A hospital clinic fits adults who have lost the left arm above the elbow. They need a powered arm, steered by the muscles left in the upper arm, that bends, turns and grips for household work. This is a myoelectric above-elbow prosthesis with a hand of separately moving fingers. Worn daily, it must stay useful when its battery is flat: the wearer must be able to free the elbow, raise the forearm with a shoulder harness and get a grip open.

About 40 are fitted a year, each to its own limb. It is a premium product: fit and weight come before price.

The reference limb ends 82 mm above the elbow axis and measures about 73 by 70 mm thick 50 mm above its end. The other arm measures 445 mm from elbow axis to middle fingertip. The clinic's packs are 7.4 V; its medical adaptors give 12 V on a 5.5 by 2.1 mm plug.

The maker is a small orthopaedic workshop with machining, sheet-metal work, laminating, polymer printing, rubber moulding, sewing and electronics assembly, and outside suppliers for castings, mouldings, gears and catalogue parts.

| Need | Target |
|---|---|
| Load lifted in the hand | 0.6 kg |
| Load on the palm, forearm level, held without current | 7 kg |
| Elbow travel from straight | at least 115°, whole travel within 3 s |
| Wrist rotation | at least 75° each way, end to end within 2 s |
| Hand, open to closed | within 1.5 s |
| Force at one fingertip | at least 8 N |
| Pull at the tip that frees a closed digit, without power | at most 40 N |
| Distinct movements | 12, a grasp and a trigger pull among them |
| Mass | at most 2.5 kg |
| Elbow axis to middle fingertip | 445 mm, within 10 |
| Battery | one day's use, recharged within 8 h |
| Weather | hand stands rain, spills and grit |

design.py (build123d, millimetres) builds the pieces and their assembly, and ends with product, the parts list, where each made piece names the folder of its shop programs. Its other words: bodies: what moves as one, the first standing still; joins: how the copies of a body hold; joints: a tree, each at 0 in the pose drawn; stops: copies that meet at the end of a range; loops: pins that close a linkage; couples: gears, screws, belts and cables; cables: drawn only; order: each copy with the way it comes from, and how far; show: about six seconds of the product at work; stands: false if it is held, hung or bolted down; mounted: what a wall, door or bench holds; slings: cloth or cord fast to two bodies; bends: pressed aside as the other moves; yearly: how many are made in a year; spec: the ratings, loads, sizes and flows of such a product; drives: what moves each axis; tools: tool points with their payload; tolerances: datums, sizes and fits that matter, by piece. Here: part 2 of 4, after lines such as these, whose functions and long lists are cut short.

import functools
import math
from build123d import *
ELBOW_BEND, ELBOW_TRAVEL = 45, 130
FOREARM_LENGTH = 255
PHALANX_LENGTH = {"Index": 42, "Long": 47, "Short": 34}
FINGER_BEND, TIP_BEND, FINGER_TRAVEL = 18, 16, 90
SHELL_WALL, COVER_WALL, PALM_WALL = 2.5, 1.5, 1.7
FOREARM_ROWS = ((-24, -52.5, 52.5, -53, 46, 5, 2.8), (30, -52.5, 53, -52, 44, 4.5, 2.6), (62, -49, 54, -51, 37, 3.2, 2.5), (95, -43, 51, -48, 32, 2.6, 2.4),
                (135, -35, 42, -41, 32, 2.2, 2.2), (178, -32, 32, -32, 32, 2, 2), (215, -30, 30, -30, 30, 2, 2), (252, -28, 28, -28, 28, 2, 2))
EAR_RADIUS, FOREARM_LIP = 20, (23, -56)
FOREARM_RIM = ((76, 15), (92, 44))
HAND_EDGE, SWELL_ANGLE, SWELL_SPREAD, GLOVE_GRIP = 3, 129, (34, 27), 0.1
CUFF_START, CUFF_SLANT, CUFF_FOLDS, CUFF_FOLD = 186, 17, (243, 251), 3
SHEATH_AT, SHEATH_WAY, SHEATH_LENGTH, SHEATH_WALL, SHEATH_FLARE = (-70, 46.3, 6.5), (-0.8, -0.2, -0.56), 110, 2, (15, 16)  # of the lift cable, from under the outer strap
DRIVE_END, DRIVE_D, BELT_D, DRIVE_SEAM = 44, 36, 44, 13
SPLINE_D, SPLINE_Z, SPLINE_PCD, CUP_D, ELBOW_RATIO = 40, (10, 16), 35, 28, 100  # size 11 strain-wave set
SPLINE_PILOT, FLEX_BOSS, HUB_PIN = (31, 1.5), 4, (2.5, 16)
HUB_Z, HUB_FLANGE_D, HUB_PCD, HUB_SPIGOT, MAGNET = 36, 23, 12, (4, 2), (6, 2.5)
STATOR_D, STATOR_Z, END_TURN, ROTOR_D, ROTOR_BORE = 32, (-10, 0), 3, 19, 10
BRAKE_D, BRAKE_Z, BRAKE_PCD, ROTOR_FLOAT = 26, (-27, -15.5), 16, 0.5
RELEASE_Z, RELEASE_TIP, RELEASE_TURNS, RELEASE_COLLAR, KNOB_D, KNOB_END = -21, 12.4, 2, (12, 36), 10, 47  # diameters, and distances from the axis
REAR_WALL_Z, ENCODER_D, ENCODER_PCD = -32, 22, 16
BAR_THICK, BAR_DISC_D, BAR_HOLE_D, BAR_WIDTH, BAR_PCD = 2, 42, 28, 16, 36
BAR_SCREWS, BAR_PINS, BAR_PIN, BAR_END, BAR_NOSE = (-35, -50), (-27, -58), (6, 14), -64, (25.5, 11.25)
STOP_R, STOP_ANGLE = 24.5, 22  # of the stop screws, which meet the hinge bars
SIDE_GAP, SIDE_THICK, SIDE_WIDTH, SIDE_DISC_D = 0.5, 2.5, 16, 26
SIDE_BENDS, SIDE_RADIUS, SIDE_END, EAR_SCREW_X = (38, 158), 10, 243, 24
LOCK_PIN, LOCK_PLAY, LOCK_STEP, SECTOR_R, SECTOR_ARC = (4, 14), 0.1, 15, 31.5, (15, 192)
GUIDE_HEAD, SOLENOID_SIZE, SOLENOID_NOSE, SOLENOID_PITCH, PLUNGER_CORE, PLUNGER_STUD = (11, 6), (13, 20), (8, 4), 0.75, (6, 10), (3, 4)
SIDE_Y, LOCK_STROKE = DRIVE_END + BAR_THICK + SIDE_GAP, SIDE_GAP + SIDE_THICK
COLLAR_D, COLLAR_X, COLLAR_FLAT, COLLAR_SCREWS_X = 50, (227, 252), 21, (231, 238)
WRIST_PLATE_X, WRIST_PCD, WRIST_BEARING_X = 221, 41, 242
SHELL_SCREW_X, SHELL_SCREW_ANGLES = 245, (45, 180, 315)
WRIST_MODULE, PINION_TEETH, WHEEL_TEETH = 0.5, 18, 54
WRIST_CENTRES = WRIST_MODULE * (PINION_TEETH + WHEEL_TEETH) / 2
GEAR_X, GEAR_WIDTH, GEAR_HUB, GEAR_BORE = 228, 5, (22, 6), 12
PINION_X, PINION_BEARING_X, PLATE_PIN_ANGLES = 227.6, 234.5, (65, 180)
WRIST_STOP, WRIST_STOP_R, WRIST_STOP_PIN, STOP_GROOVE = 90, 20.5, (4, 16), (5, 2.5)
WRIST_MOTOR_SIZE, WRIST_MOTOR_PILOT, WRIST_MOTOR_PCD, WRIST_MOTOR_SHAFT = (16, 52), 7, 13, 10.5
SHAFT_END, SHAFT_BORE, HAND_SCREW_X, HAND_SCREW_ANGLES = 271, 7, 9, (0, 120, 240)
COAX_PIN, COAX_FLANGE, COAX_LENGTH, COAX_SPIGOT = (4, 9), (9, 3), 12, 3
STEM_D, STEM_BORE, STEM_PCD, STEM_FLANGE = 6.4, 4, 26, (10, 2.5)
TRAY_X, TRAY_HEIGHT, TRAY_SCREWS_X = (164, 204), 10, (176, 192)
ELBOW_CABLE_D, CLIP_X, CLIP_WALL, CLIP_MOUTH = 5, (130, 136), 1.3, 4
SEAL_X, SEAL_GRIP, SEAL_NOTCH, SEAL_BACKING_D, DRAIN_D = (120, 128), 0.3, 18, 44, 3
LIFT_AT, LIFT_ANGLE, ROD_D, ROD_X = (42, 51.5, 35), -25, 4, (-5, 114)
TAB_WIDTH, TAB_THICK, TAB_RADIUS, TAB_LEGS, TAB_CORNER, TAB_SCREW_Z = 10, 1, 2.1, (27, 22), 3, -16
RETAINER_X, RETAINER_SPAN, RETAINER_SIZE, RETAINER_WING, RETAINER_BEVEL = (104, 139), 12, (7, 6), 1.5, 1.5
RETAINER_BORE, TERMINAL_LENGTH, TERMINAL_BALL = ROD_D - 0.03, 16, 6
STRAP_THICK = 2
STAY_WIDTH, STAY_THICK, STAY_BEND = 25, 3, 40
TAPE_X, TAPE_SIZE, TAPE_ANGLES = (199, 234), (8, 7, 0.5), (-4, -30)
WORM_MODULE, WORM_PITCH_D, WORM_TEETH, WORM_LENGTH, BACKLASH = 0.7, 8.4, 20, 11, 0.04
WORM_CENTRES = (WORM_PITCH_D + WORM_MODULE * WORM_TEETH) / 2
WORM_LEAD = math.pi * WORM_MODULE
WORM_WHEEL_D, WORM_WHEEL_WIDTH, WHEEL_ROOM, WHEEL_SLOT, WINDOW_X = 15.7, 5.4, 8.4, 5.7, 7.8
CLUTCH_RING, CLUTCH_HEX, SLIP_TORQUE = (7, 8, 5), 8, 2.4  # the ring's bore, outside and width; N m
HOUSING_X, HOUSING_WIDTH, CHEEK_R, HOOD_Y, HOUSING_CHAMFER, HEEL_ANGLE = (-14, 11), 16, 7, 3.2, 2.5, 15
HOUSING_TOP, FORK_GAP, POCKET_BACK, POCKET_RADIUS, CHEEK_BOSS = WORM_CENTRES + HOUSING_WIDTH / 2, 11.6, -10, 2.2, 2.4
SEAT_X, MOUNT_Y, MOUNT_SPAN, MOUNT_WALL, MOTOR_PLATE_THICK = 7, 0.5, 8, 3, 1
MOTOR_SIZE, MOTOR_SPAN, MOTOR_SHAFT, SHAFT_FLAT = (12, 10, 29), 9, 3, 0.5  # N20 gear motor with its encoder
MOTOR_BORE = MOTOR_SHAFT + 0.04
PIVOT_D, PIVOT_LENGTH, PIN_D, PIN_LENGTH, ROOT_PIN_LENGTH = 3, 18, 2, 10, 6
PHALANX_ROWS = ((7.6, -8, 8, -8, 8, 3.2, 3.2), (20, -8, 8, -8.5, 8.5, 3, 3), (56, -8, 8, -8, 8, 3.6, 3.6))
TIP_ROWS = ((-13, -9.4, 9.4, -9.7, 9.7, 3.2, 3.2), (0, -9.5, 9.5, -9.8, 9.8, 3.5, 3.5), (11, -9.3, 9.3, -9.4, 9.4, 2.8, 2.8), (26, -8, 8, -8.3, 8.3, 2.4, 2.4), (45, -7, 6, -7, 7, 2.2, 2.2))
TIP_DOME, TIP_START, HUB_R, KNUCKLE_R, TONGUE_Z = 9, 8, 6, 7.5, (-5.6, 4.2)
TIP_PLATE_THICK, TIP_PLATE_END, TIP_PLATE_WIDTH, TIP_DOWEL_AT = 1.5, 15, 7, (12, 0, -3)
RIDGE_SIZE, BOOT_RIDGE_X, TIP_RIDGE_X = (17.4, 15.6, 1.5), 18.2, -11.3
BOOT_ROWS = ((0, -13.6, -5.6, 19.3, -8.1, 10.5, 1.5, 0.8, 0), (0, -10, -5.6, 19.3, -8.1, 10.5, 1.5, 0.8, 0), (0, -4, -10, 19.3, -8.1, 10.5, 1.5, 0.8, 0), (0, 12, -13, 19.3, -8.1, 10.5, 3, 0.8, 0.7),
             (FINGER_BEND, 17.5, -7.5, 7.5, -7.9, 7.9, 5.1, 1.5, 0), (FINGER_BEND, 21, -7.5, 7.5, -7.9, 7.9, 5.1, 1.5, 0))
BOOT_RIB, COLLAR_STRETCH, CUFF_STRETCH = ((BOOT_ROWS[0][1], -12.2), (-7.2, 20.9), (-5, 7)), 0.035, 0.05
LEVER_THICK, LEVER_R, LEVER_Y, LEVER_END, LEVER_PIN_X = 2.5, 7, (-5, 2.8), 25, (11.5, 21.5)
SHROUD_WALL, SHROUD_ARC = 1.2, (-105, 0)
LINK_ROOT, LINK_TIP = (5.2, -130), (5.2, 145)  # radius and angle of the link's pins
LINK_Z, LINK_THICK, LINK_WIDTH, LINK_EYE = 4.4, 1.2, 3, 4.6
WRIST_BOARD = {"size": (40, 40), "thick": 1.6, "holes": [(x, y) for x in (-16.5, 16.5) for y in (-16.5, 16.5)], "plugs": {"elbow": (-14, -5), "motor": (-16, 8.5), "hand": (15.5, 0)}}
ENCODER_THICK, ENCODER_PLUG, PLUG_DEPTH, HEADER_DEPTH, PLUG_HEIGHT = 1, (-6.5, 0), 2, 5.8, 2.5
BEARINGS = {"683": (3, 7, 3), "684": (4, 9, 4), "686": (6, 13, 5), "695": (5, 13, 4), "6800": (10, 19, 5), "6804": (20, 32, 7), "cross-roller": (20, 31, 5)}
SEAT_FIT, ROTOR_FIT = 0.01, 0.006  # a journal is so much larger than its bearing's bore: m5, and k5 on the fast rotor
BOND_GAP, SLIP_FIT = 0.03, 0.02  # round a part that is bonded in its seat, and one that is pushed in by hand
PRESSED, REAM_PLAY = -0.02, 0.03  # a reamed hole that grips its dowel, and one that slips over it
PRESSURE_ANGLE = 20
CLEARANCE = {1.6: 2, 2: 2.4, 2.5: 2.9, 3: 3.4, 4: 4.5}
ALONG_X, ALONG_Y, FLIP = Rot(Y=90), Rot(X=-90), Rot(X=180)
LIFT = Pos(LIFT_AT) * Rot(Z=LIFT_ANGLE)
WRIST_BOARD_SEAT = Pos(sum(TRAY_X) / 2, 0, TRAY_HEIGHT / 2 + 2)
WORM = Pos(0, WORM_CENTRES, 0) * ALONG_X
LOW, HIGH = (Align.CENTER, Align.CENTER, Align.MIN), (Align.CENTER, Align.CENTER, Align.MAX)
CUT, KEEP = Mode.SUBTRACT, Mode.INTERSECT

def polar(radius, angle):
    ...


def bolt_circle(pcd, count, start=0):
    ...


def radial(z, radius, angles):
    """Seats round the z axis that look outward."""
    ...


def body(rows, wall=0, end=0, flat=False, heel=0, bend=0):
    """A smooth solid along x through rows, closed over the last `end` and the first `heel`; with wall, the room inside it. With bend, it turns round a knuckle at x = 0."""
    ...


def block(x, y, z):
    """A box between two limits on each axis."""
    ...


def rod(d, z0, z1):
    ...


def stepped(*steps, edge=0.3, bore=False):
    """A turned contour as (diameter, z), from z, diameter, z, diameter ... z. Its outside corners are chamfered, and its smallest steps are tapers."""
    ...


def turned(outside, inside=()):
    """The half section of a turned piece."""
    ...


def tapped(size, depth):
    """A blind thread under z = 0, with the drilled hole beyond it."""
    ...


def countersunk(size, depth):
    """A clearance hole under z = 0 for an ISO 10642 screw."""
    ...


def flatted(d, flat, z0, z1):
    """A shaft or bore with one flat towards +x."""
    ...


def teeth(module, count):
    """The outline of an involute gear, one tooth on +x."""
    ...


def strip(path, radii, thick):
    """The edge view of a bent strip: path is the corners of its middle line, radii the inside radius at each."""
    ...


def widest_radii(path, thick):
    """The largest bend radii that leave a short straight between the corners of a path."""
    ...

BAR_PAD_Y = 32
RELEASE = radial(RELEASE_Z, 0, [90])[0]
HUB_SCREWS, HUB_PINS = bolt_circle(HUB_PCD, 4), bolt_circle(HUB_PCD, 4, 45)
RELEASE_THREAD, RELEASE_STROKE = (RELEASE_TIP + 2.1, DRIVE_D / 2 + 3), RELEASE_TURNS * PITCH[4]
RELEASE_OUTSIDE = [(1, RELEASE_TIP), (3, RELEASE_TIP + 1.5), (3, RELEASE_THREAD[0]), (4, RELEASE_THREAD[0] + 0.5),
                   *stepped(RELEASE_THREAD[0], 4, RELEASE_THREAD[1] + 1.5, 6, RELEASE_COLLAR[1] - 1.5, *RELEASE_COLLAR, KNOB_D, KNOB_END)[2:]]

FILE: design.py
def make_flexspline():
    """It is ordered with the hub's bolt circle, and with dowel holes that slip over the dowels."""
    rim, floor = SPLINE_Z[0] + 0.5, HUB_Z - FLEX_BOSS
    with BuildPart() as part:
        revolve(turned([(CUP_D + 0.2, rim), (CUP_D + 0.2, SPLINE_Z[1]), (CUP_D - 0.2, SPLINE_Z[1] + 1), (CUP_D - 0.2, HUB_Z - 1), (17, HUB_Z - 1), (17, HUB_Z), (MAGNET[0], HUB_Z), (MAGNET[0], HUB_Z + 2)],
                       [(CUP_D - 1, rim), (CUP_D - 1, HUB_Z - 1.5), (17, HUB_Z - 1.5), (17, floor), (3, floor), (3, HUB_Z + 2)]), Axis.Z)
        with Locations([(x, y, HUB_Z) for x, y in HUB_SCREWS]):
            Hole(CLEARANCE[2.5] / 2)
        with Locations([(x, y, HUB_Z) for x, y in HUB_PINS]):
            Hole((HUB_PIN[0] + REAM_PLAY) / 2)
    return part.part


WAVE_SCREW_Z = 18.5


def make_wave_generator():
    with BuildPart() as part:
        revolve(turned(stepped(SPLINE_Z[0] + 0.5, CUP_D - 1.1, SPLINE_Z[1] - 0.5, 12, 21.5), stepped(SPLINE_Z[0] + 0.5, 5, 21.5, bore=True)), Axis.Z)
        add(radial(WAVE_SCREW_Z, 6, [0])[0] * rod(3, 0, -6), mode=CUT)
    return part.part


def make_elbow_stator():
    (low, high), turns = STATOR_Z, STATOR_D - 2
    with BuildPart() as part:
        revolve(turned(stepped(low - END_TURN, turns, low, STATOR_D, high, turns, high + END_TURN), stepped(low - END_TURN, ROTOR_D + 2, low, ROTOR_D + 0.8, high, ROTOR_D + 2, high + END_TURN, bore=True)), Axis.Z)
    return part.part


def make_elbow_magnet_rotor():
    return make_ring(ROTOR_BORE, ROTOR_D, STATOR_Z[0] - 0.5, STATOR_Z[1] + 0.5)


def make_elbow_brake():
    low, high = BRAKE_Z
    with BuildPart() as part:
        revolve(turned(stepped(low, BRAKE_D, high), [(9.4, low), (9.4, high - 3.5), (21, high - 3.5), (21, high - 1.5), (9.4, high - 1.5), (9.4, high)]), Axis.Z)
        with Locations([Pos(x, y, low) * FLIP for x, y in bolt_circle(BRAKE_PCD, 2)]):
            add(tapped(2, 5), mode=CUT)
        add(RELEASE * rod(3.2, RELEASE_TIP - RELEASE_STROKE, BRAKE_D), mode=CUT)
    return part.part


def make_release_screw():
    """Two turns in, its cone lifts the brake's armature: the forearm then swings without power, and the lift cable raises it."""
    with BuildPart() as part:
        revolve(turned(RELEASE_OUTSIDE), Axis.Z)
    return part.part


def make_brake_disc():
    high = BRAKE_Z[1]
    with BuildPart() as part:
        revolve(turned(stepped(high - 7, 9, high - 3.4, 20, high - 1.6, 9, high - 0.3)), Axis.Z)
        add([flatted(5.02, SHAFT_FLAT, high - 8, high), Solid.make_cone(2, 3.5, 1.5, Plane.XY.offset(high - 1.8))], mode=CUT)
    return part.part


# The lock, along its pin from the seat of the inner hinge bar. It holds 30 N m in use, and about 55 before anything yields.
GUIDE_NECK = BAR_PAD_Y - DRIVE_END
GUIDE_END, LOCK_PIN_Z = GUIDE_NECK - GUIDE_HEAD[1], BAR_THICK + LOCK_STROKE - LOCK_PIN[1]
GUIDE_OUTSIDE, GUIDE_THREAD, GUIDE_THREAD_ROOM = stepped(GUIDE_END, GUIDE_HEAD[0], GUIDE_NECK, BAR_PIN[0], BAR_THICK), SOLENOID_NOSE[1] + 0.2, 1.2
SOLENOID_Z, CORE_Z = (GUIDE_END - SOLENOID_SIZE[1], GUIDE_END + SOLENOID_NOSE[1]), (GUIDE_END - 2 - PLUNGER_CORE[1], GUIDE_END - 2)


def make_lock_guide():
    """Guides the lock pin, and passes its load straight into the hinge bar. The solenoid screws into its head."""
    with BuildPart() as part:
        revolve(turned(GUIDE_OUTSIDE, stepped(GUIDE_END, LOCK_PIN[0] + REAM_PLAY, BAR_THICK, edge=0)), Axis.Z)
        add([rod(SOLENOID_NOSE[0], GUIDE_END, GUIDE_END + GUIDE_THREAD), rod(SOLENOID_NOSE[0] - SOLENOID_PITCH, GUIDE_END, GUIDE_END + GUIDE_THREAD + GUIDE_THREAD_ROOM)], mode=CUT)
    return part.part


def make_lock_pin():
    """The motor takes the load off it before it is drawn. Without power, a pen pushes it back until the solenoid latches."""
    with BuildPart() as part:
        revolve(turned(stepped(LOCK_PIN_Z, LOCK_PIN[0], LOCK_PIN_Z + LOCK_PIN[1])), Axis.Z)
        add(rod(PLUNGER_STUD[0], LOCK_PIN_Z, LOCK_PIN_Z + PLUNGER_STUD[1] + 2), mode=CUT)
    return part.part


def make_lock_solenoid():
    """Its magnet holds the pin drawn and its spring holds it in, both without current."""
    (rear, nose), (low, high) = SOLENOID_Z, CORE_Z
    with BuildPart() as part:
        revolve(turned(stepped(rear, SOLENOID_SIZE[0], GUIDE_END, SOLENOID_NOSE[0], nose)), Axis.Z)
        add([rod(PLUNGER_CORE[0] + 0.1, low - LOCK_STROKE, high), rod(PLUNGER_STUD[0] + 0.6, high, nose)], mode=CUT)
    return part.part


def make_lock_plunger():
    (low, high), (stud, length) = CORE_Z, PLUNGER_STUD
    with BuildPart() as part:
        revolve(turned(stepped(low, PLUNGER_CORE[0], high, stud + 0.5, LOCK_PIN_Z, stud, LOCK_PIN_Z + length, edge=0)), Axis.Z)
    return part.part


def make_encoder_board():
    with BuildPart() as part:
        Cylinder(ENCODER_D / 2, ENCODER_THICK, align=LOW)
        with Locations(bolt_circle(ENCODER_PCD, 2, 90)):
            Hole(1.1)
    return part.part


def make_board(board):
    with BuildPart() as part:
        with BuildSketch():
            RectangleRounded(*board["size"], 2)
            with Locations(board["holes"]):
                Circle(1.2, mode=CUT)
            if "notch" in board:
                with Locations((-board["size"][0] / 2, 0)):
                    RectangleRounded(2 * board["notch"][0], board["notch"][1], 1, mode=CUT)
        extrude(amount=board["thick"])
    return part.part


# ======== Forearm

SIDE_PATH = [(-SECTOR_R - 1, SIDE_Y + SIDE_THICK / 2), (SIDE_BENDS[0], SIDE_Y + SIDE_THICK / 2), (SIDE_BENDS[1], COLLAR_FLAT + SIDE_THICK / 2), (SIDE_END + 10, COLLAR_FLAT + SIDE_THICK / 2)]
EAR_Y = SIDE_Y + 2 * SIDE_THICK
STOP_HOLES = [polar(STOP_R, side * STOP_ANGLE) for side in (-1, 1)]  # of the side bar and of the lock bar
LOCK_HOLES = [polar(BAR_PINS[0], -bend) for bend in range(0, ELBOW_TRAVEL, LOCK_STEP)]
EAR_SEATS = [Pos(EAR_SCREW_X, side * EAR_Y, 0) * Rot(X=-90 * side) for side in (1, -1)]
SHELL_SEATS = [ALONG_X * seat for seat in radial(SHELL_SCREW_X, 28, SHELL_SCREW_ANGLES)]
RETAINER_SEATS = [LIFT * Pos(x, side * RETAINER_SPAN / 2, -RETAINER_SIZE[1] / 2) for x in RETAINER_X for side in (1, -1)]


def side_bar_outline(stretch=0, lock=False):
    """Wide where the moment is, and tapered between its bends; stretch is what its blank is longer by."""
    half = [(0, SIDE_DISC_D / 2), (SIDE_BENDS[0] + 6, SIDE_DISC_D / 2), (SIDE_BENDS[1] - 6 + stretch, SIDE_WIDTH / 2), (SIDE_END + stretch, SIDE_WIDTH / 2)]
    start, end = SECTOR_ARC
    heel = end + math.degrees(math.acos(SIDE_DISC_D / 2 / SECTOR_R))
    with BuildSketch() as sketch:
        with BuildLine():
            Polyline(*half, *[(x, -y) for x, y in half[::-1]])
            CenterArc((0, 0), SIDE_DISC_D / 2, 90, 180)
        make_face()
        if lock:
            with BuildLine():
                CenterArc((0, 0), SECTOR_R, start, end - start)
                Polyline(polar(SECTOR_R, end), polar(SIDE_DISC_D / 2, heel), polar(SECTOR_R, start))
            make_face()
            fillet([v for v in sketch.vertices() if abs(math.hypot(v.X, v.Y) - SECTOR_R) < 0.01], 3)
        fillet(sketch.vertices().group_by(Axis.X)[-1], 3)
        with Locations([(x + stretch, 0) for x in TRAY_SCREWS_X]):
            Circle(CLEARANCE[3] / 2, mode=CUT)
    return sketch.sketch


def side_bar_y(x):
    """Where the middle of a bar lies between its bends."""
    (x0, y0), (x1, y1) = SIDE_PATH[1:3]
    return y0 + (y1 - y0) * (x - x0) / (x1 - x0)


def make_side_bar(lock=False):
    """Runs from a hinge hub to the wrist collar"""
    holes = ((HUB_PIN[0] + REAM_PLAY, HUB_PINS), (3, [STOP_HOLES[lock]]), (LOCK_PIN[0] + LOCK_PLAY, LOCK_HOLES * lock))
    with BuildPart() as part:
        extrude(strip(SIDE_PATH, [SIDE_RADIUS] * 2, SIDE_THICK), SECTOR_R + 1, both=True)
        extrude(ALONG_Y * side_bar_outline(lock=lock), EAR_Y, mode=KEEP)
        add([ALONG_Y * rod(HUB_SPIGOT[0], 0, EAR_Y), EAR_SEATS[0] * rod(2.5, 0, -10)], mode=CUT)
        add([ALONG_Y * Pos(p) * rod(d, 0, EAR_Y) for d, places in holes for p in places], mode=CUT)
        with Locations([ALONG_Y * Pos(x, y, SIDE_Y + SIDE_THICK) for x, y in HUB_SCREWS], [Pos(x, COLLAR_FLAT + SIDE_THICK, 0) * ALONG_Y for x in COLLAR_SCREWS_X]):
            add(countersunk(2.5, SIDE_THICK), mode=CUT)
    return part.part


def make_lock_bar():
    """The inner side bar, with a sector in whose holes the lock pin holds the forearm"""
    return make_side_bar(lock=True)


MARK_PLANE, MARK_LINE, MARK_DEPTH = Plane((145, *polar(34, 58)), x_dir=(1, 0, 0), z_dir=(0, *polar(1, 58))), 0.8, 0.6
MARK_STROKES = (((0, 0), (0, 5.5), (1.8, 2.5), (3.6, 5.5), (3.6, 0)),  # M
                ((5.4, 0), (7.2, 5.5), (9, 0)), ((6.3, 1.8), (8.1, 1.8)),  # A
                ((10.8, 0), (14.2, 5.5)), ((10.8, 5.5), (14.2, 0)),  # X
                ((16.8, 5.5), (20, 5.5), (17.8, 0)),  # 7
                ((22.6, 0), (22.6, 5.5)), ((25.2, 3.7), (22.6, 1.7)), ((23.8, 2.6), (25.2, 0)),  # k
                ((29.6, 0), (27, 0), (27, 3.7), (29.6, 3.7), (29.6, -1.8), (27, -1.8)))  # g


def load_mark():
    """The load limit in straight strokes, as deep as it is sunk into the forearm shell."""
    with BuildPart() as part:
        with BuildSketch(MARK_PLANE):
            for path in MARK_STROKES:
                for (x0, y0), (x1, y1) in zip(path, path[1:]):
                    with Locations(((x0 + x1) / 2, (y0 + y1) / 2)):
                        Rectangle(math.hypot(x1 - x0, y1 - y0) + MARK_LINE, MARK_LINE, rotation=math.degrees(math.atan2(y1 - y0, x1 - x0)))
        extrude(amount=6, both=True)
        add(body(FOREARM_ROWS, MARK_DEPTH), mode=CUT)
    return part.part.solids()


def make_forearm_shell():
    """Open at the front of the elbow, with an ear over each hinge, and marked with the load limit."""
    inside = body(FOREARM_ROWS, SHELL_WALL / 2)
    with BuildPart() as part:
        add(body(FOREARM_ROWS))
        add(body(FOREARM_ROWS, SHELL_WALL), mode=CUT)
        with BuildSketch(Plane.XZ):
            with BuildLine():
                ear = CenterArc((0, 0), EAR_RADIUS, 86, 124)
                FilletPolyline(ear @ 0, *FOREARM_RIM, radius=14)
                Polyline(FOREARM_RIM[1], (FOREARM_RIM[1][0], 70), (-40, 70), (-40, FOREARM_LIP[1]), FOREARM_LIP, ear @ 1)
            make_face()
        extrude(amount=70, both=True, mode=CUT)
        # Screw pads at the ears and the seat on the wrist collar
        for seat in EAR_SEATS:
            add(seat * rod(9, 0, -SIDE_THICK))
            add([seat * rod(CLEARANCE[2.5], 0, -4), seat * rod(6, 0, 4)], mode=CUT)
        add(ALONG_X * rod(60, SHELL_SCREW_X - 4, COLLAR_X[1] - 0.5) & inside)
        add(ALONG_X * Solid.revolve(turned(stepped(SHELL_SCREW_X - 4, COLLAR_D + 0.4, COLLAR_X[1], edge=0.5, bore=True)[:-1]), 360, Axis.Z), mode=CUT)
        with Locations(SHELL_SEATS):
            add(countersunk(2.5, 4), mode=CUT)
        # Ribs that close the seal's notches outside the bars, and a drain before it
        start, end = SEAL_X[0] + 1, SEAL_X[1] - 1
        with BuildSketch(mode=Mode.PRIVATE) as rib:
            Polygon(*((x, side_bar_y(x) + SIDE_THICK / 2 + 0.25) for x in (start, end)), (end, 60), (start, 60), align=None)
        add([(side * extrude(rib.sketch, SEAL_NOTCH / 2 + SEAL_GRIP, both=True, mode=Mode.PRIVATE)) & inside for side in (Pos(), FLIP)])
        add(Pos(SEAL_X[0] - DRAIN_D / 2, 0) * rod(DRAIN_D, -60, 0), mode=CUT)
        # Lug of the lift tab, and pads under the two retainers
        for side, leg in zip((1, -1), TAB_LEGS):
            add(LIFT * block((-TAB_WIDTH / 2 - 0.5, TAB_WIDTH / 2 + 0.5), (side * TAB_RADIUS, side * 8), (-leg - 0.5, 0)), mode=CUT)
        add([LIFT * block((-TAB_WIDTH / 2 - 1, TAB_WIDTH / 2 + 1), (inside_face, TAB_RADIUS), (1 - leg, TAB_SCREW_Z + 5)) for inside_face, leg in zip((-1, -TAB_RADIUS), TAB_LEGS)])
        add(LIFT * Pos(0, 0, TAB_SCREW_Z) * ALONG_Y * rod(CLEARANCE[3], -4, 4), mode=CUT)
        for x in RETAINER_X:
            pad = LIFT * Pos(x, 0, -RETAINER_SIZE[1] / 2)
            with BuildSketch(Plane(pad)):
                SlotCenterToCenter(RETAINER_SPAN, RETAINER_SIZE[0] + 0.6, rotation=90)
            extrude(amount=-5)
            add(pad * block((-4, 4), (-10, 10), (0, 4)), mode=CUT)
        add([seat * rod(3, 0, -4) for seat in RETAINER_SEATS], mode=CUT)
        add(load_mark(), mode=CUT)
    return part.part


def make_lift_tab():
    """A brass loop over the lift cable's housing, screwed to the outer ear."""
    with BuildPart() as part:
        with BuildSketch(Plane.YZ):
            Circle(TAB_RADIUS + TAB_THICK)
            Circle(TAB_RADIUS, mode=CUT)
            Rectangle(20, 20, align=(Align.CENTER, Align.MAX), mode=CUT)
            for side, leg in zip((1, -1), TAB_LEGS):
                with Locations((side * (TAB_RADIUS + TAB_THICK / 2), -leg / 2)):
                    Rectangle(TAB_THICK, leg)
        extrude(amount=TAB_WIDTH / 2, both=True)
        fillet([e for e in part.edges().filter_by(Axis.Y) if e.center().Z < TAB_SCREW_Z], TAB_CORNER)
        add(Pos(0, 0, TAB_SCREW_Z) * ALONG_Y * rod(CLEARANCE[3], -4, 4), mode=CUT)
    return part.part


def make_cable_retainer():
    """A winged saddle; one takes the end of the housing, the other the ball terminal."""
    length, height = RETAINER_SIZE
    with BuildPart() as part:
        with BuildSketch(Plane.XY.offset(-height / 2)):
            SlotCenterToCenter(RETAINER_SPAN, length, rotation=90)
            with Locations((0, RETAINER_SPAN / 2), (0, -RETAINER_SPAN / 2)):
                Circle(CLEARANCE[2] / 2, mode=CUT)
        extrude(amount=RETAINER_WING)
        Box(length, length, height)
        chamfer(part.edges().filter_by(Axis.X).group_by(Axis.Z)[-1], RETAINER_BEVEL)
        add(ALONG_X * rod(RETAINER_BORE, -length, length), mode=CUT)
    return part.part


def make_lift_rod():
    """The stainless spiral housing of the lift cable."""
    return make_ring(2, ROD_D, *ROD_X)


def make_lift_sheath():
    """Is straight, and ends where the cable has a lever on the elbow at every angle"""
    return make_ring(2, ROD_D, 0, SHEATH_LENGTH)


def make_ball_terminal():
    with BuildPart() as part:
        Cylinder(ROD_D / 2, TERMINAL_LENGTH, align=HIGH)
        with Locations((0, 0, math.sqrt(TERMINAL_BALL**2 - ROD_D**2) / 2)):
            Sphere(TERMINAL_BALL / 2 - 0.05)
        Cylinder(1.5, 1, align=LOW)
    return part.part


CLIP = WRIST_BOARD_SEAT * Pos(-sum(TRAY_X) / 2, WRIST_BOARD["plugs"]["elbow"][1], WRIST_BOARD["thick"] + PLUG_HEIGHT)


def make_board_tray():
    """Braces the side bars, carries the wrist board and the seal, and grips the elbow cable 28 before its header"""
    half = TRAY_HEIGHT / 2
    with BuildPart() as part:
        add(block(TRAY_X, (-COLLAR_FLAT, COLLAR_FLAT), (-half, half)))
        chamfer(part.edges().filter_by(Axis.Z), 0.8)
        add(block((TRAY_X[0] + 3, TRAY_X[1] - 3), (9 - COLLAR_FLAT, COLLAR_FLAT - 9), (-half, half)), mode=CUT)
        for x, y in WRIST_BOARD["holes"]:
            add(WRIST_BOARD_SEAT * Pos(x, y) * rod(5.5, 0, -3))
            add(WRIST_BOARD_SEAT * Pos(x, y) * rod(1.8, 0, -7), mode=CUT)
        add([Pos(x, 0, 0) * ALONG_Y * rod(2.3, -COLLAR_FLAT, COLLAR_FLAT) for x in TRAY_SCREWS_X], mode=CUT)
        grip, arm = ELBOW_CABLE_D - 0.3, CLIP.position.Z - half
        add([CLIP * block((CLIP_X[0], TRAY_X[0] + 1), (-4, 4), (-arm, -arm - 6)), CLIP * block(CLIP_X, (-1.5, 1.5), (0, -arm)), CLIP * ALONG_X * rod(grip + 2 * CLIP_WALL, *CLIP_X),
             ALONG_X * rod(SEAL_BACKING_D, SEAL_X[1], CLIP_X[0])])
        add([CLIP * ALONG_X * rod(grip, SEAL_X[1], CLIP_X[1]), CLIP * block(CLIP_X, (-CLIP_MOUTH / 2, CLIP_MOUTH / 2), (0, 5))], mode=CUT)
    return part.part


def seal_outline():
    """As (y, z): the inside of the shell at the seal's wider face, notched for the bars."""
    inside = body(FOREARM_ROWS, SHELL_WALL - SEAL_GRIP) & block(SEAL_X, (-70, 70), (-70, 70))
    notch = side_bar_y(sum(SEAL_X) / 2) - SIDE_THICK / 2
    with BuildSketch() as sketch:
        add(Plane.YZ.offset(SEAL_X[0]).to_local_coords(inside.faces().sort_by(Axis.X)[0]))
        with Locations([(side * (notch + 10), 0) for side in (1, -1)]):
            Rectangle(20, SEAL_NOTCH, mode=CUT)
        with Locations((CLIP.position.Y, CLIP.position.Z)):
            Circle(ELBOW_CABLE_D / 2 - SEAL_GRIP, mode=CUT)
    return sketch.sketch


def make_forearm_seal():
    """A bulkhead of closed-cell foam, which the shell's taper squeezes. It keeps what falls into the forearm's mouth from the wrist"""
    with BuildPart() as part:
        extrude(seal_outline(), SEAL_X[1] - SEAL_X[0], dir=(0, 0, 1))
    return part.part


# ======== Wrist. z runs along the forearm, x to its underside.

WRIST_BORE, WRIST_D, WRIST_WIDTH = BEARINGS["6804"]
TAIL_BORE, TAIL_D, TAIL_WIDTH = BEARINGS["6800"]
TAIL_SEAT_D, TAIL_LIP_D = TAIL_D + BOND_GAP, TAIL_D - 3
GEAR_END = GEAR_X + GEAR_WIDTH + GEAR_HUB[1]
COLLAR_OUTSIDE = stepped(COLLAR_X[0], COLLAR_D, COLLAR_X[1], edge=0.5)
COLLAR_INSIDE = stepped(COLLAR_X[0], WRIST_D + 0.5, WRIST_BEARING_X - 1, WRIST_D + BOND_GAP, WRIST_BEARING_X + WRIST_WIDTH, WRIST_D - 3, COLLAR_X[1], bore=True)
WRIST_SHAFT_OUTSIDE = stepped(COLLAR_X[0] - TAIL_WIDTH, TAIL_BORE + SEAT_FIT, COLLAR_X[0], GEAR_BORE - SLIP_FIT, GEAR_END, WRIST_BORE + 3, WRIST_BEARING_X, WRIST_BORE + SEAT_FIT, WRIST_BEARING_X + WRIST_WIDTH + 1, WRIST_BORE - 0.1, SHAFT_END)
WRIST_SHAFT_INSIDE = stepped(COLLAR_X[0] - TAIL_WIDTH, SHAFT_BORE, SHAFT_END, bore=True)
WRIST_WHEEL_HUB = [(GEAR_HUB[0], GEAR_X + GEAR_WIDTH), (GEAR_HUB[0], GEAR_END - 0.3), (GEAR_HUB[0] - 0.6, GEAR_END)]
WRIST_WHEEL_INSIDE = stepped(GEAR_X, GEAR_BORE, GEAR_END, bore=True)
HAND_SCREW_SEATS = radial(FOREARM_LENGTH + HAND_SCREW_X, WRIST_BORE / 2, [90 + a for a in HAND_SCREW_ANGLES])
WHEEL_SCREW_X, WHEEL_FLAT = GEAR_END - GEAR_HUB[1] / 2, 5
PINION_ROOM, PLATE_THREAD, SHELL_THREAD, FLAT_END = (11, 7), 5, 5.8, SIDE_END + 0.5
PINION_BORE, PINION_RACE, PINION_BEARING_WIDTH = BEARINGS["683"]
PINION_SEAT_D, PINION_SEAT_DEPTH, PINION_RELIEF = PINION_RACE + 0.05, PINION_BEARING_X + PINION_BEARING_WIDTH - COLLAR_X[0], (5, 0.5)
PLATE_PINS, PLATE_PIN_DEPTH = [polar(WRIST_PCD / 2, a) for a in PLATE_PIN_ANGLES], PIN_LENGTH / 2 + 1.5
GROOVE_ARC = WRIST_STOP - math.degrees((STOP_GROOVE[0] - WRIST_STOP_PIN[0]) / 2 / WRIST_STOP_R)

def make_wrist_collar():
    """Carries the main bearing and the far end of the pinion. The ends of the groove in its face stop the hand, which is homed against one at each start."""
    with BuildPart() as part:
        revolve(turned(COLLAR_OUTSIDE, COLLAR_INSIDE), Axis.Z)
        add([block((-30, 30), (side * COLLAR_FLAT, side * 30), (COLLAR_X[0], FLAT_END)) for side in (1, -1)], mode=CUT)
        with Locations((WRIST_CENTRES, 0, COLLAR_X[0])):
            for d, depth in (PINION_ROOM, (PINION_SEAT_D, PINION_SEAT_DEPTH), (PINION_RELIEF[0], PINION_SEAT_DEPTH + PINION_RELIEF[1])):
                Cylinder(d / 2, depth, align=LOW, mode=CUT)
        with Locations([(x, y, COLLAR_X[0]) for x, y in PLATE_PINS]):
            Cylinder((PIN_D + PRESSED) / 2, PLATE_PIN_DEPTH, align=LOW, mode=CUT)
        with BuildSketch(Plane.XY.offset(COLLAR_X[1])):
            SlotArc(Edge.make_circle(WRIST_STOP_R, start_angle=270 - GROOVE_ARC, end_angle=270 + GROOVE_ARC), STOP_GROOVE[0])
        extrude(amount=-STOP_GROOVE[1], mode=CUT)
        with Locations([Pos(x, y, COLLAR_X[0]) * FLIP for x, y in bolt_circle(WRIST_PCD, 4, 45)]):
            add(tapped(2.5, PLATE_THREAD), mode=CUT)
        add([Pos(0, 0, x) * ALONG_Y * rod(2.5, -COLLAR_FLAT, COLLAR_FLAT) for x in COLLAR_SCREWS_X], mode=CUT)
        with Locations(radial(SHELL_SCREW_X, COLLAR_D / 2, SHELL_SCREW_ANGLES)):
            add(tapped(2.5, SHELL_THREAD), mode=CUT)
    return part.part


def wrist_plate_outline():
    with BuildSketch() as sketch:
        Circle(COLLAR_D / 2)
        Rectangle(2 * COLLAR_D, 2 * COLLAR_FLAT, mode=KEEP)
    return sketch.sketch


def make_wrist_plate():
    """Closes the collar, and carries the motor and the shaft's tail bearing."""
    with BuildPart() as part:
        extrude(Pos(Z=WRIST_PLATE_X) * wrist_plate_outline(), COLLAR_X[0] - WRIST_PLATE_X)
        with Locations((0, 0, COLLAR_X[0])):
            CounterBoreHole(TAIL_LIP_D / 2, TAIL_SEAT_D / 2, TAIL_WIDTH)
            add(Solid.make_cone(TAIL_SEAT_D / 2, TAIL_SEAT_D / 2 + 0.3, 0.3, Plane.XY.offset(-0.3)), mode=CUT)
            with Locations((WRIST_CENTRES, 0)):
                Hole(WRIST_MOTOR_PILOT / 2)
                with Locations(bolt_circle(WRIST_MOTOR_PCD, 2, 90)):
                    add(countersunk(2, 6), mode=CUT)
            with Locations(bolt_circle(WRIST_PCD, 4, 45)):
                Hole(CLEARANCE[2.5] / 2)
            with Locations(PLATE_PINS):
                Hole((PIN_D + REAM_PLAY) / 2)
            with Locations(bolt_circle(STEM_PCD, 2, 90)):
                Hole(1)
    return part.part


def make_wrist_shaft():
    """Turns round the stem of the slip ring; the hand is plugged and screwed on its nose."""
    with BuildPart() as part:
        revolve(turned(WRIST_SHAFT_OUTSIDE, WRIST_SHAFT_INSIDE), Axis.Z)
        add(block((GEAR_BORE / 2 - SHAFT_FLAT, 8), (-6, 6), (WHEEL_SCREW_X - WHEEL_FLAT / 2, WHEEL_SCREW_X + WHEEL_FLAT / 2)), mode=CUT)
        with Locations(HAND_SCREW_SEATS):
            Cylinder(1.5, 8, align=HIGH, mode=CUT)
    return part.part


def make_wrist_wheel():
    with BuildPart() as part:
        revolve(turned([(GEAR_HUB[0], GEAR_X), *WRIST_WHEEL_HUB[1:]], WRIST_WHEEL_INSIDE), Axis.Z)
        extrude((Pos(Z=GEAR_X) * teeth(WRIST_MODULE, WHEEL_TEETH)).cut(rod(GEAR_HUB[0] - 2, 0, GEAR_END)), GEAR_WIDTH, dir=(0, 0, 1))
        add(radial(WHEEL_SCREW_X, GEAR_HUB[0] / 2, [0])[0] * rod(3, 0, -7), mode=CUT)
    return part.part


PINION_WIDTH, PINION_SHOULDER = GEAR_WIDTH + 0.8, PINION_BEARING_X - PINION_X
PINION_JOURNAL = stepped(PINION_WIDTH, PINION_BORE + 1.2, PINION_SHOULDER, PINION_BORE - SEAT_FIT, PINION_SHOULDER + PINION_BEARING_WIDTH)[1:]
PINION_DEPTH, CHIP_ROOM = WRIST_PLATE_X + WRIST_MOTOR_SHAFT + 0.1 - PINION_X, 1.2


def make_wrist_pinion():
    """Sits on the motor's flatted shaft; its journal runs in a bearing of its own beyond the teeth."""
    with BuildPart() as part:
        extrude(teeth(WRIST_MODULE, PINION_TEETH), PINION_WIDTH, dir=(0, 0, 1))
        revolve(turned([(PINION_JOURNAL[0][0], PINION_WIDTH), *PINION_JOURNAL[1:]]), Axis.Z)
        add([flatted(MOTOR_BORE, SHAFT_FLAT, 0, PINION_DEPTH), Pos(-SHAFT_FLAT / 2, 0) * rod(MOTOR_SHAFT - SHAFT_FLAT, 0, PINION_DEPTH + CHIP_ROOM)], mode=CUT)
    return part.part


def make_socket_stem():
    """Stands on the wrist plate, and holds the socket and its cable still inside the turning shaft."""
    (width, thick), tip = STEM_FLANGE, SHAFT_END - COAX_LENGTH
    with BuildPart() as part:
        with BuildSketch(Plane.XY.offset(WRIST_PLATE_X)):
            SlotCenterToCenter(STEM_PCD, width, rotation=90)
            with Locations(bolt_circle(STEM_PCD, 2, 90)):
                Circle(CLEARANCE[2] / 2, mode=CUT)
        extrude(amount=-thick)
        revolve(turned(stepped(WRIST_PLATE_X, STEM_D, tip, edge=0)), Axis.Z)
        revolve(turned([(STEM_BORE + 3.5, WRIST_PLATE_X - thick), (STEM_BORE, WRIST_PLATE_X), (STEM_BORE, tip)]), Axis.Z, mode=CUT)
    return part.part


def make_wrist_socket():
    """The still half of the slip ring: its sprung contacts run on the rings of the hand's plug."""
    rear, floor, bore = -COAX_LENGTH - COAX_SPIGOT, -COAX_PIN[1] - 0.5, COAX_PIN[0] + 0.1
    with BuildPart() as part:
        revolve(turned(stepped(rear, STEM_BORE - 0.05, -COAX_LENGTH, STEM_D, -0.3), [(0, rear), (0, floor), (bore, floor), (bore, -0.8), (bore + 1, -0.3)]), Axis.Z)
    return part.part


def make_hand_plug():
    with BuildPart() as part:
        revolve(turned(stepped(-COAX_PIN[1], COAX_PIN[0], 0, COAX_FLANGE[0] - 0.1, COAX_FLANGE[1], edge=0.5)), Axis.Z)
    return part.part


def make_wrist_motor():
    d, length = WRIST_MOTOR_SIZE
    with BuildPart() as part:
        revolve(turned(stepped(-length, d - 1, 5 - length, d - 0.4, -22, d, 0, WRIST_MOTOR_PILOT - 0.04, 1.5), [(0, -length), (0, -4), (3.06, -4), (3.06, 1.5)]), Axis.Z)
        with Locations(bolt_circle(WRIST_MOTOR_PCD, 2, 90)):
            add(tapped(2, 5), mode=CUT)
    return part.part


def make_motor_shaft(length):
    """A gear motor's output, with its flat."""
    with BuildPart() as part:
        add([rod(MOTOR_SHAFT, -3.95, 2), flatted(MOTOR_SHAFT, SHAFT_FLAT, 2, length)])
    return part.part


# ======== Cuff and straps

def shell_d(x):
    """The forearm shell's diameter where it is round."""
    (x0, _, r0, *_), (x1, _, r1, *_) = FOREARM_ROWS[-3], FOREARM_ROWS[-1]
    return 2 * (r0 + (r1 - r0) * (x - x0) / (x1 - x0))


CUFF_END = FOREARM_LENGTH - 0.6
CUFF_INSIDE = [(shell_d(170), 170), (shell_d(COLLAR_X[1]), COLLAR_X[1]), (COLLAR_D - 2, COLLAR_X[1]), (COLLAR_D - 2, CUFF_END)]
CUFF_MOUTH = Pos(0, 0, CUFF_START) * Rot(Y=-CUFF_SLANT) * block((-60, 60), (-60, 60), (-50, 0))


def cuff_outside():
    """Follows the shell, and lies in two folds at the wrist."""
    with BuildPart() as part:
        revolve(turned([(shell_d(x) + 2 * COVER_WALL, x) for x in (172, CUFF_END)]), Axis.Z)
        fillet(part.edges().group_by(Axis.Z)[-1], 1.5)
        for x in CUFF_FOLDS:
            with Locations((0, 0, x)):
                Torus(shell_d(x) / 2, CUFF_FOLD)
        fillet([e for e in part.edges().filter_by(Plane.XY) if CUFF_START < e.center().Z < CUFF_FOLDS[1]], CUFF_FOLD)
    return part.part


def cuff_inside():
    return Solid.revolve(turned(CUFF_INSIDE), 360, Axis.Z)


def make_cuff():
    with BuildPart() as part:
        add(cuff_outside())
        add([cuff_inside(), CUFF_MOUTH], mode=CUT)
    return part.part


def ring_path(strap):
    """The middle line of a ring strap as (y, z): once round, then over its own start into a loose end."""
    reach, (head, tail) = [r + STRAP_THICK / 2 for r in strap["reach"]], strap["ends"]
    normals = [Vector(polar(1, strap["start"] - 30 * k)) for k in range(len(reach))]
    ways = [Vector(n.Y, -n.X) for n in normals]
    corners = [normals[k] * reach[k] + ways[k] * (reach[k + 1] - reach[k] * normals[k].dot(normals[k + 1])) / ways[k].dot(normals[k + 1]) for k in range(len(reach) - 1)]
    return [(p.X, p.Y) for p in (corners[0] - ways[0] * head, *corners, corners[-1] + ways[-1] * tail)]


def make_ring_strap(strap):
    path, (by_y, by_z) = ring_path(strap), strap["slant"]
    normal = Vector(1, -by_y, -by_z)
    with BuildPart() as part:
        extrude(Plane.YZ.offset(strap["x"]) * strip(path, widest_radii(path, STRAP_THICK), STRAP_THICK), 50, both=True)
        with Locations(Plane((strap["x"], 0, 0), z_dir=normal)):
            Box(200, 200, strap["width"] / normal.length, mode=KEEP)
    return part.part


def stay_outline(stay):
    """A lengthwise strap seen from the side, as (x, z): down the upper arm, round the elbow and along the forearm."""
    (x, z), (run, rise) = stay["corner"], polar(stay["top"], 180 - ELBOW_BEND)
    return strip([(x + run, z + rise), (x, z), (stay["end"], 0)], [STAY_BEND], STAY_WIDTH)


def make_stay(stay):
    """It bows out at the elbow, where it has slack for the bend."""
    with BuildPart() as part:
        extrude(strip(stay["path"], widest_radii(stay["path"], STAY_THICK), STAY_THICK), 100, both=True)
        extrude(Plane.XZ * stay_outline(stay), 100, both=True, mode=KEEP)
        # The edges stand square to the webbing
        add(Solid.thicken(Shell([f for f in part.faces() if f.normal_at().Y > 0.7]), -STAY_THICK), mode=Mode.REPLACE)
    return part.part


def make_tape():
    with BuildPart() as part:
        Box(*TAPE_SIZE, align=LOW)
    return part.part


# ======== Digit drive, six alike

JOURNAL_D, RACE_D, SEAT_WIDTH = BEARINGS["695"]
SEAT_D = RACE_D + BOND_GAP
WORM_END, WORM_D, WORM_ROOT = SEAT_X + SEAT_WIDTH, WORM_PITCH_D + 2 * WORM_MODULE, WORM_PITCH_D - 2.5 * WORM_MODULE
WORM_OUTSIDE = stepped(-WORM_END, JOURNAL_D - SLIP_FIT, -SEAT_X, 6.5, -WORM_LENGTH / 2, WORM_D, WORM_LENGTH / 2, 6.5, SEAT_X, JOURNAL_D - SLIP_FIT, WORM_END)
WORM_RELIEF = (3.2, -3)  # the bore is round from here on
GROOVE_TIP = WORM_LEAD / 2 + BACKLASH - 2.5 * WORM_MODULE * math.tan(math.radians(20))
MOUNT_HOLES = [(MOUNT_Y, side * MOUNT_SPAN / 2) for side in (1, -1)]
MOTOR_PILOT, RING_RELIEF, MOTOR_SCREW_ROOM = 4.1, (9, 0.5), (3.6, 1.5)
CLUTCH_Z = (TONGUE_Z[0], 0.1 - WHEEL_SLOT / 2, TONGUE_Z[1])
CLUTCH_CORNERS = 2 * CLUTCH_HEX / math.sqrt(3)
CLUTCH_SHANK = stepped(CLUTCH_Z[1], CLUTCH_RING[0], CLUTCH_Z[2])[2:]
FORK_POCKETS = ((POCKET_BACK, HOUSING_X[1] + 5, HOOD_Y), (-WINDOW_X, WINDOW_X, WORM_CENTRES - 2.5))


def housing_outline(throat=(CHEEK_R, HOOD_Y)):
    """The knuckle housing seen along its pivot; throat is the corner between cheek and hood."""
    back, front = HOUSING_X
    heel = -back * math.tan(math.radians(HEEL_ANGLE)) - CHEEK_R / math.cos(math.radians(HEEL_ANGLE))
    with BuildSketch() as sketch:
        with BuildLine():
            Polyline((CHEEK_R, 0), throat, (front, HOOD_Y), (front, HOUSING_TOP), (back, HOUSING_TOP), (back, heel), polar(CHEEK_R, 270 - HEEL_ANGLE))
            CenterArc((0, 0), CHEEK_R, 270 - HEEL_ANGLE, 90 + HEEL_ANGLE)
        make_face()
    return sketch.sketch


def fork_outline(start, end):
    with BuildSketch() as sketch:
        with Locations(((start + end) / 2, 0)):
            RectangleRounded(end - start, FORK_GAP, POCKET_RADIUS)
    return sketch.sketch


def housing_form():
    """The housing before its bores and pockets. One cheek is thicker, for the pin of a finger's link."""
    half = HOUSING_WIDTH / 2
    with BuildPart() as part:
        extrude(housing_outline(), half, both=True)
        chamfer(part.edges().filter_by(Axis.X).group_by(Axis.Y)[-1], HOUSING_CHAMFER)
        with BuildSketch(Plane.XY.offset(half)):
            add(housing_outline())
            split(bisect_by=Plane.XZ.offset(-HOOD_Y))
        extrude(amount=CHEEK_BOSS)
    return part.part


def make_knuckle_housing():
    """Holds the worm and its bearings over the fork of a pivot."""
    back, front = HOUSING_X
    with BuildPart() as part:
        add(housing_form())
        # Bearing bore, with a relief for the inner ring, and pockets for the heads of the motor's screws
        (relief_d, relief), (head_d, head) = RING_RELIEF, MOTOR_SCREW_ROOM
        bore = [(MOTOR_PILOT, back), (MOTOR_PILOT, -WORM_END - relief), (relief_d, -WORM_END - relief), (relief_d, -WORM_END), (SEAT_D, -WORM_END), (SEAT_D, front - 0.3), (SEAT_D + 0.6, front)]
        add(WORM * Solid.revolve(turned(bore), 360, Axis.Z), mode=CUT)
        add([WORM * Pos(p) * rod(head_d, back, back + head) for p in bolt_circle(MOTOR_SPAN, 2)], mode=CUT)
        # Fork, and the window to the worm
        for start, end, floor in FORK_POCKETS:
            extrude(Plane.XZ.offset(-floor) * fork_outline(start, end), 20, dir=(0, -1, 0), mode=CUT)
        Hole((PIVOT_D + PRESSED) / 2)
        with Locations(polar(*LINK_ROOT)):
            Cylinder((PIN_D + PRESSED) / 2, HOUSING_WIDTH, align=LOW, mode=CUT)
        add([Pos(back, y, z) * ALONG_X * rod(2, 0, 7) for y, z in MOUNT_HOLES], mode=CUT)
    return part.part


def motor_plate_outline():
    """As (z, y) of the drive."""
    low = MOUNT_Y - 3
    with BuildSketch() as sketch:
        with Locations((0, (low + HOUSING_TOP) / 2)):
            RectangleRounded(HOUSING_WIDTH, HOUSING_TOP - low, HOUSING_CHAMFER)
        with Locations((0, WORM_CENTRES)):
            Circle(MOTOR_PILOT / 2, mode=CUT)
            with Locations(bolt_circle(MOTOR_SPAN, 2)):
                Circle(CLEARANCE[1.6] / 2, mode=CUT)
        with Locations([(z, y) for y, z in MOUNT_HOLES]):
            Circle(CLEARANCE[2] / 2, mode=CUT)
    return sketch.sketch


def make_motor_plate():
    """The motor is screwed to it on the bench. With the two mount screws out, both draw back out of the worm."""
    with BuildPart() as part:
        extrude(motor_plate_outline(), MOTOR_PLATE_THICK)
    return part.part


def make_worm():
    """One right-hand start, with a lead angle that locks; its bore takes the motor's flatted shaft."""
    low, high = WORM_ROOT / 2, WORM_D / 2 + 0.2
    top = GROOVE_TIP / 2 + (high - low) * math.tan(math.radians(20))
    groove = Face(Wire.make_polygon([(low, 0, -GROOVE_TIP / 2), (high, 0, -top), (high, 0, top), (low, 0, GROOVE_TIP / 2)]))
    one_turn = Solid.sweep(groove, Edge.make_helix(WORM_LEAD, WORM_LEAD, low), is_frenet=True)
    with BuildPart() as part:
        revolve(turned(WORM_OUTSIDE), Axis.Z)
        for k in range(-3, 3):
            add(Pos(Z=k * WORM_LEAD) * Rot(Z=-90) * one_turn, mode=CUT)
        add([flatted(MOTOR_BORE, SHAFT_FLAT, -WORM_END, WORM_END), rod(WORM_RELIEF[0], WORM_RELIEF[1], WORM_END)], mode=CUT)
    return part.part


THROAT_D, THROAT_R, HOB_R = WORM_MODULE * (WORM_TEETH + 2), WORM_PITCH_D / 2 - WORM_MODULE, WORM_PITCH_D / 2 + 1.25 * WORM_MODULE


def gap_flank(root, r, z, side):
    """The angle from the middle of a gap to its flank, at radius r in the plane z: as far as the worm's thread reaches while it rolls through."""
    pitch, reach = WORM_MODULE * WORM_TEETH / 2, []
    for k in range(41):
        y = root + (r - root) * k / 40
        thread = WORM_LEAD / 4 + BACKLASH / 2 + (WORM_PITCH_D / 2 - math.hypot(WORM_CENTRES - y, z)) * math.tan(math.radians(PRESSURE_ANGLE))
        lead, swing = side * WORM_LEAD * math.atan2(z, WORM_CENTRES - y) / math.tau, math.acos(min(y / r, 1))
        reach.append((thread + lead) / pitch + abs(swing - r * math.sin(swing) / pitch))
    return side * math.degrees(max(reach))


def tooth_gap(z):
    """The section of one gap of the worm wheel, next to the tooth on +x."""
    root = WORM_CENTRES - math.sqrt(HOB_R**2 - z**2)
    radii = [root + (WORM_WHEEL_D / 2 + 0.1 - root) * f for f in (0, 0.04, 0.15, 0.3, 0.45, 0.6, 0.8, 1)]
    a, b = ([Vector(*polar(r, 180 / WORM_TEETH + gap_flank(root, r, z, side)), z) for r in radii] for side in (-1, 1))
    return Wire([Edge.make_spline(a), Edge.make_line(a[-1], b[-1]), Edge.make_spline(b[::-1]), Edge.make_line(b[0], a[0])])


def make_worm_wheel():
    """Throated and hobbed to the worm's own diameter, so that its flanks bear along a line; it is packed with grease, and sits on a tolerance ring."""
    gap = Solid.make_loft([tooth_gap((WORM_WHEEL_WIDTH + 0.2) * k / 6) for k in range(-3, 4)])
    with BuildPart() as part:
        Cylinder(WORM_WHEEL_D / 2, WORM_WHEEL_WIDTH)
        Torus(THROAT_D / 2 + THROAT_R, THROAT_R, mode=CUT)
        with PolarLocations(0, WORM_TEETH):
            add(gap, mode=CUT)
        Hole(CLUTCH_RING[1] / 2)
    return part.part


def hexagon(across):
    with BuildSketch() as sketch:
        RegularPolygon(across / 2, 6, major_radius=False)
    return sketch.sketch


def make_clutch_hub():
    """Runs on the pivot, and drives its digit by a hexagon. The wheel grips it through the tolerance ring, so that a knock or a firm pull opens the digit, also without power."""
    low, shoulder, high = CLUTCH_Z
    with BuildPart() as part:
        extrude(Pos(Z=low) * hexagon(CLUTCH_HEX), shoulder - low)
        revolve(turned([(CLUTCH_RING[0], shoulder), *CLUTCH_SHANK]), Axis.Z)
        Hole((PIVOT_D + REAM_PLAY) / 2)
    return part.part


def make_digit_motor():
    width, height, length = MOTOR_SIZE
    with BuildPart() as part:
        Box(width, height, 9, align=HIGH)
        add(rod(width, -9, -24) & block((-width, width), (-height / 2, height / 2), (-length, 0)))
        add([block((-width / 2, width / 2), (-height / 2, height / 2), (-24, -25)), rod(9, -25, -length), rod(4, 0, 0.7)])
        add(rod(MOTOR_SHAFT + 0.06, -4, 1), mode=CUT)
        with Locations(bolt_circle(MOTOR_SPAN, 2)):
            add(tapped(1.6, 2.5), mode=CUT)
    return part.part


# ======== Fingers

def link_length(kind):
    return math.dist(polar(*LINK_ROOT), (PHALANX_LENGTH[kind] + polar(*LINK_TIP)[0], polar(*LINK_TIP)[1]))


def finger_frames(kind, bend):
    """Where the first phalanx, the second and the link lie in their drive's frame, with the finger bent so far."""
    root, knuckle = Vector(polar(*LINK_ROOT)), Vector(polar(PHALANX_LENGTH[kind], -bend))
    span, arm = root - knuckle, LINK_TIP[0]
    angle = math.degrees(math.atan2(span.Y, span.X) - math.acos((span.length**2 + arm**2 - link_length(kind) ** 2) / (2 * span.length * arm)))
    link = knuckle + Vector(polar(arm, angle)) - root
    return Rot(Z=-bend), Pos(knuckle) * Rot(Z=angle - LINK_TIP[1]), Pos(root.X, root.Y, LINK_Z) * Rot(Z=math.degrees(math.atan2(link.Y, link.X)))


LEVER_Z = -WHEEL_SLOT / 2 - LEVER_THICK
LEVER_PINS = [(x, sum(LEVER_Y) / 2) for x in LEVER_PIN_X]
LEVER_PIN_FLOOR = PIN_LENGTH - HOUSING_WIDTH / 2 + 1


def lever_outline():
    with BuildSketch() as sketch:
        with Locations((LEVER_END / 2, sum(LEVER_Y) / 2)):
            RectangleRounded(LEVER_END, LEVER_Y[1] - LEVER_Y[0], 2)
        Circle(LEVER_R)
        fillet([v for v in sketch.vertices() if abs(math.hypot(v.X, v.Y) - LEVER_R) < 0.01 and v.X > 1], 1.5)
    return sketch.sketch


def make_finger_lever():
    """The steel bone that takes a finger's moment from the clutch hub into the full section of the phalanx."""
    with BuildPart() as part:
        extrude(lever_outline(), LEVER_THICK)
        extrude(hexagon(CLUTCH_HEX + PRESSED), LEVER_THICK, mode=CUT)
        with Locations([(x, y, LEVER_THICK) for x, y in LEVER_PINS]):
            Hole((PIN_D + PRESSED) / 2)
    return part.part


def ridge(x, less=0):
    """Runs round a phalanx, and keeps a rubber cuff from creeping; the cuff's groove is moulded a little less."""
    width, height, length = RIDGE_SIZE
    with BuildPart() as part:
        with BuildSketch(Plane.YZ.offset(x)):
            RectangleRounded(width - less, height - less, 5.5 - less / 2)
        extrude(amount=length)
    return part.part


def make_phalanx(kind):
    """A shroud that keeps the boot off the worm wheel, a slot for the lever, a fork for the fingertip, and a tunnel for the link."""
    length, high, start = PHALANX_LENGTH[kind], TONGUE_Z[1], PHALANX_ROWS[0][0]
    with BuildPart() as part:
        add(body(PHALANX_ROWS))
        with BuildSketch():
            with BuildLine():
                Polyline((length, -KNUCKLE_R), (length - 8, -9), (start - 1, -9), (start - 1, HOOD_Y - 0.4), (HOUSING_X[1] + 0.6, HOOD_Y - 0.4), (HOUSING_X[1] + 6, 9), (length - 8, 9), (length, KNUCKLE_R))
                CenterArc((length, 0), KNUCKLE_R, -90, 180)
            make_face()
        extrude(amount=10, both=True, mode=KEEP)
        add([ridge(BOOT_RIDGE_X), ridge(length + TIP_RIDGE_X)])
        add([rod(2 * HUB_R, WHEEL_SLOT / 2, high), block((0, start + 2), LEVER_Y, (WHEEL_SLOT / 2, high)),
             Rot(Z=SHROUD_ARC[0]) * Solid.make_cylinder(WHEEL_ROOM + SHROUD_WALL, high + WHEEL_SLOT / 2, Plane.XY.offset(-WHEEL_SLOT / 2), SHROUD_ARC[1] - SHROUD_ARC[0])])
        add([rod(2 * WHEEL_ROOM, LEVER_Z - 0.2, WHEEL_SLOT / 2), rod(CLUTCH_RING[0] + 0.3, 0, high)], mode=CUT)
        add(block((0, LEVER_END + 0.2), (LEVER_Y[0] - 0.2, LEVER_Y[1] + 0.2), (LEVER_Z - 0.2, 0.1 - WHEEL_SLOT / 2)), mode=CUT)
        add([Pos(p) * rod(PIN_D, -10, LEVER_PIN_FLOOR) for p in LEVER_PINS], mode=CUT)
        add([Pos(length, 0) * rod(2 * KNUCKLE_R + 0.8, -FORK_GAP / 2, FORK_GAP / 2), block((length - 7, length + 9), (-10, 0), (-FORK_GAP / 2, FORK_GAP / 2))], mode=CUT)
        with BuildSketch(Plane.XY.offset(high)):
            Polygon((start - 1, -7), (length, -1.5), (length, 8.5), (start - 1, 1), align=None)
        extrude(amount=FORK_GAP / 2 - high, mode=CUT)
        add(Pos(length, 0) * rod(PIVOT_D + PRESSED, -10, 10), mode=CUT)
    return part.part


TIP_PIN_FLOOR, TIP_PLATE_Z = LINK_Z + LINK_THICK - PIN_LENGTH, TONGUE_Z[1] - TIP_PLATE_THICK
TIP_PLATE_PINS = [polar(*LINK_TIP), TIP_DOWEL_AT[:2]]


def tip_form(wall):
    return body(TIP_ROWS, wall, TIP_DOME, bend=TIP_BEND)


def make_end_phalanx():
    """Has a slot for the tip plate; the tail of the link's pin stands in a blind hole under it."""
    half, (x, y, z) = TIP_PLATE_WIDTH / 2 + 0.2, TIP_DOWEL_AT
    with BuildPart() as part:
        add(tip_form(COVER_WALL) & block((TIP_START, 60), (-12, 12), (-12, 12)))
        add([rod(2 * KNUCKLE_R, TONGUE_Z[0], TIP_PLATE_Z), block((0, TIP_START + 1), (-5, 5), (TONGUE_Z[0], TIP_PLATE_Z))])
        add(block((0, TIP_PLATE_END + 0.2), (-half, half), (TIP_PLATE_Z, TONGUE_Z[1] + 0.2)), mode=CUT)
        Hole((PIVOT_D + REAM_PLAY) / 2)
        add([Pos(polar(*LINK_TIP)) * rod(PIN_D + PRESSED, TIP_PIN_FLOOR, TONGUE_Z[1]), Pos(x, y) * rod(PIN_D, z - 1, 10)], mode=CUT)
    return part.part


def tip_plate_outline():
    with BuildSketch() as sketch:
        with Locations((TIP_PLATE_END / 2, 0)):
            RectangleRounded(TIP_PLATE_END, TIP_PLATE_WIDTH, 2)
        Circle(KNUCKLE_R)
        fillet([v for v in sketch.vertices() if abs(math.hypot(v.X, v.Y) - KNUCKLE_R) < 0.01 and v.X > 1], 1)
    return sketch.sketch


def make_tip_plate():
    """The bone of the fingertip, of hard-rolled bronze that runs on its stainless pin: it takes the link's pull from the pin straight to the pivot."""
    with BuildPart() as part:
        extrude(tip_plate_outline(), TIP_PLATE_THICK)
        with Locations((0, 0, TIP_PLATE_THICK)):
            Hole((PIVOT_D + REAM_PLAY) / 2)
            with Locations(TIP_PLATE_PINS):
                Hole((PIN_D + PRESSED) / 2)
    return part.part


def fingertip_core():
    return tip_form(COVER_WALL).fuse(Rot(Z=TIP_BEND) * ridge(TIP_RIDGE_X, GLOVE_GRIP))


def make_fingertip():
    """A soft sleeve over the tip and the middle joint; its cuff is stretched over a ridge of the first phalanx."""
    with BuildPart() as part:
        add(tip_form(0))
        add(fingertip_core(), mode=CUT)
    return part.part


def boot_section(bend, x, y0, y1, z0, z1, radius, grow=0, shift=0):
    with BuildSketch(Plane.YZ.offset(x + shift)) as sketch:
        with Locations(((y0 + y1) / 2, (z0 + z1) / 2)):
            RectangleRounded(y1 - y0 + 2 * grow, z1 - z0 + 2 * grow, radius + grow)
    return Rot(Z=-bend) * sketch.sketch.wire()


def boot_outside():
    return Solid.make_loft([boot_section(*row) for row in BOOT_ROWS], ruled=True).fuse(block(*BOOT_RIB))


def boot_core():
    """Is smaller than the housing in the collar, and clears it from there on."""
    collar = housing_form() & block((HOUSING_X[0], POCKET_BACK), (-20, 20), (-20, 20))
    collar = collar.scale(1 - COLLAR_STRETCH, about=(POCKET_BACK, collar.center().Y, collar.center().Z))
    room = Solid.make_loft([boot_section(*row[:-2]) for row in BOOT_ROWS[1:]], ruled=True)
    return room.fuse(collar, Rot(Z=-FINGER_BEND) * ridge(BOOT_RIDGE_X, CUFF_STRETCH * RIDGE_SIZE[0]))
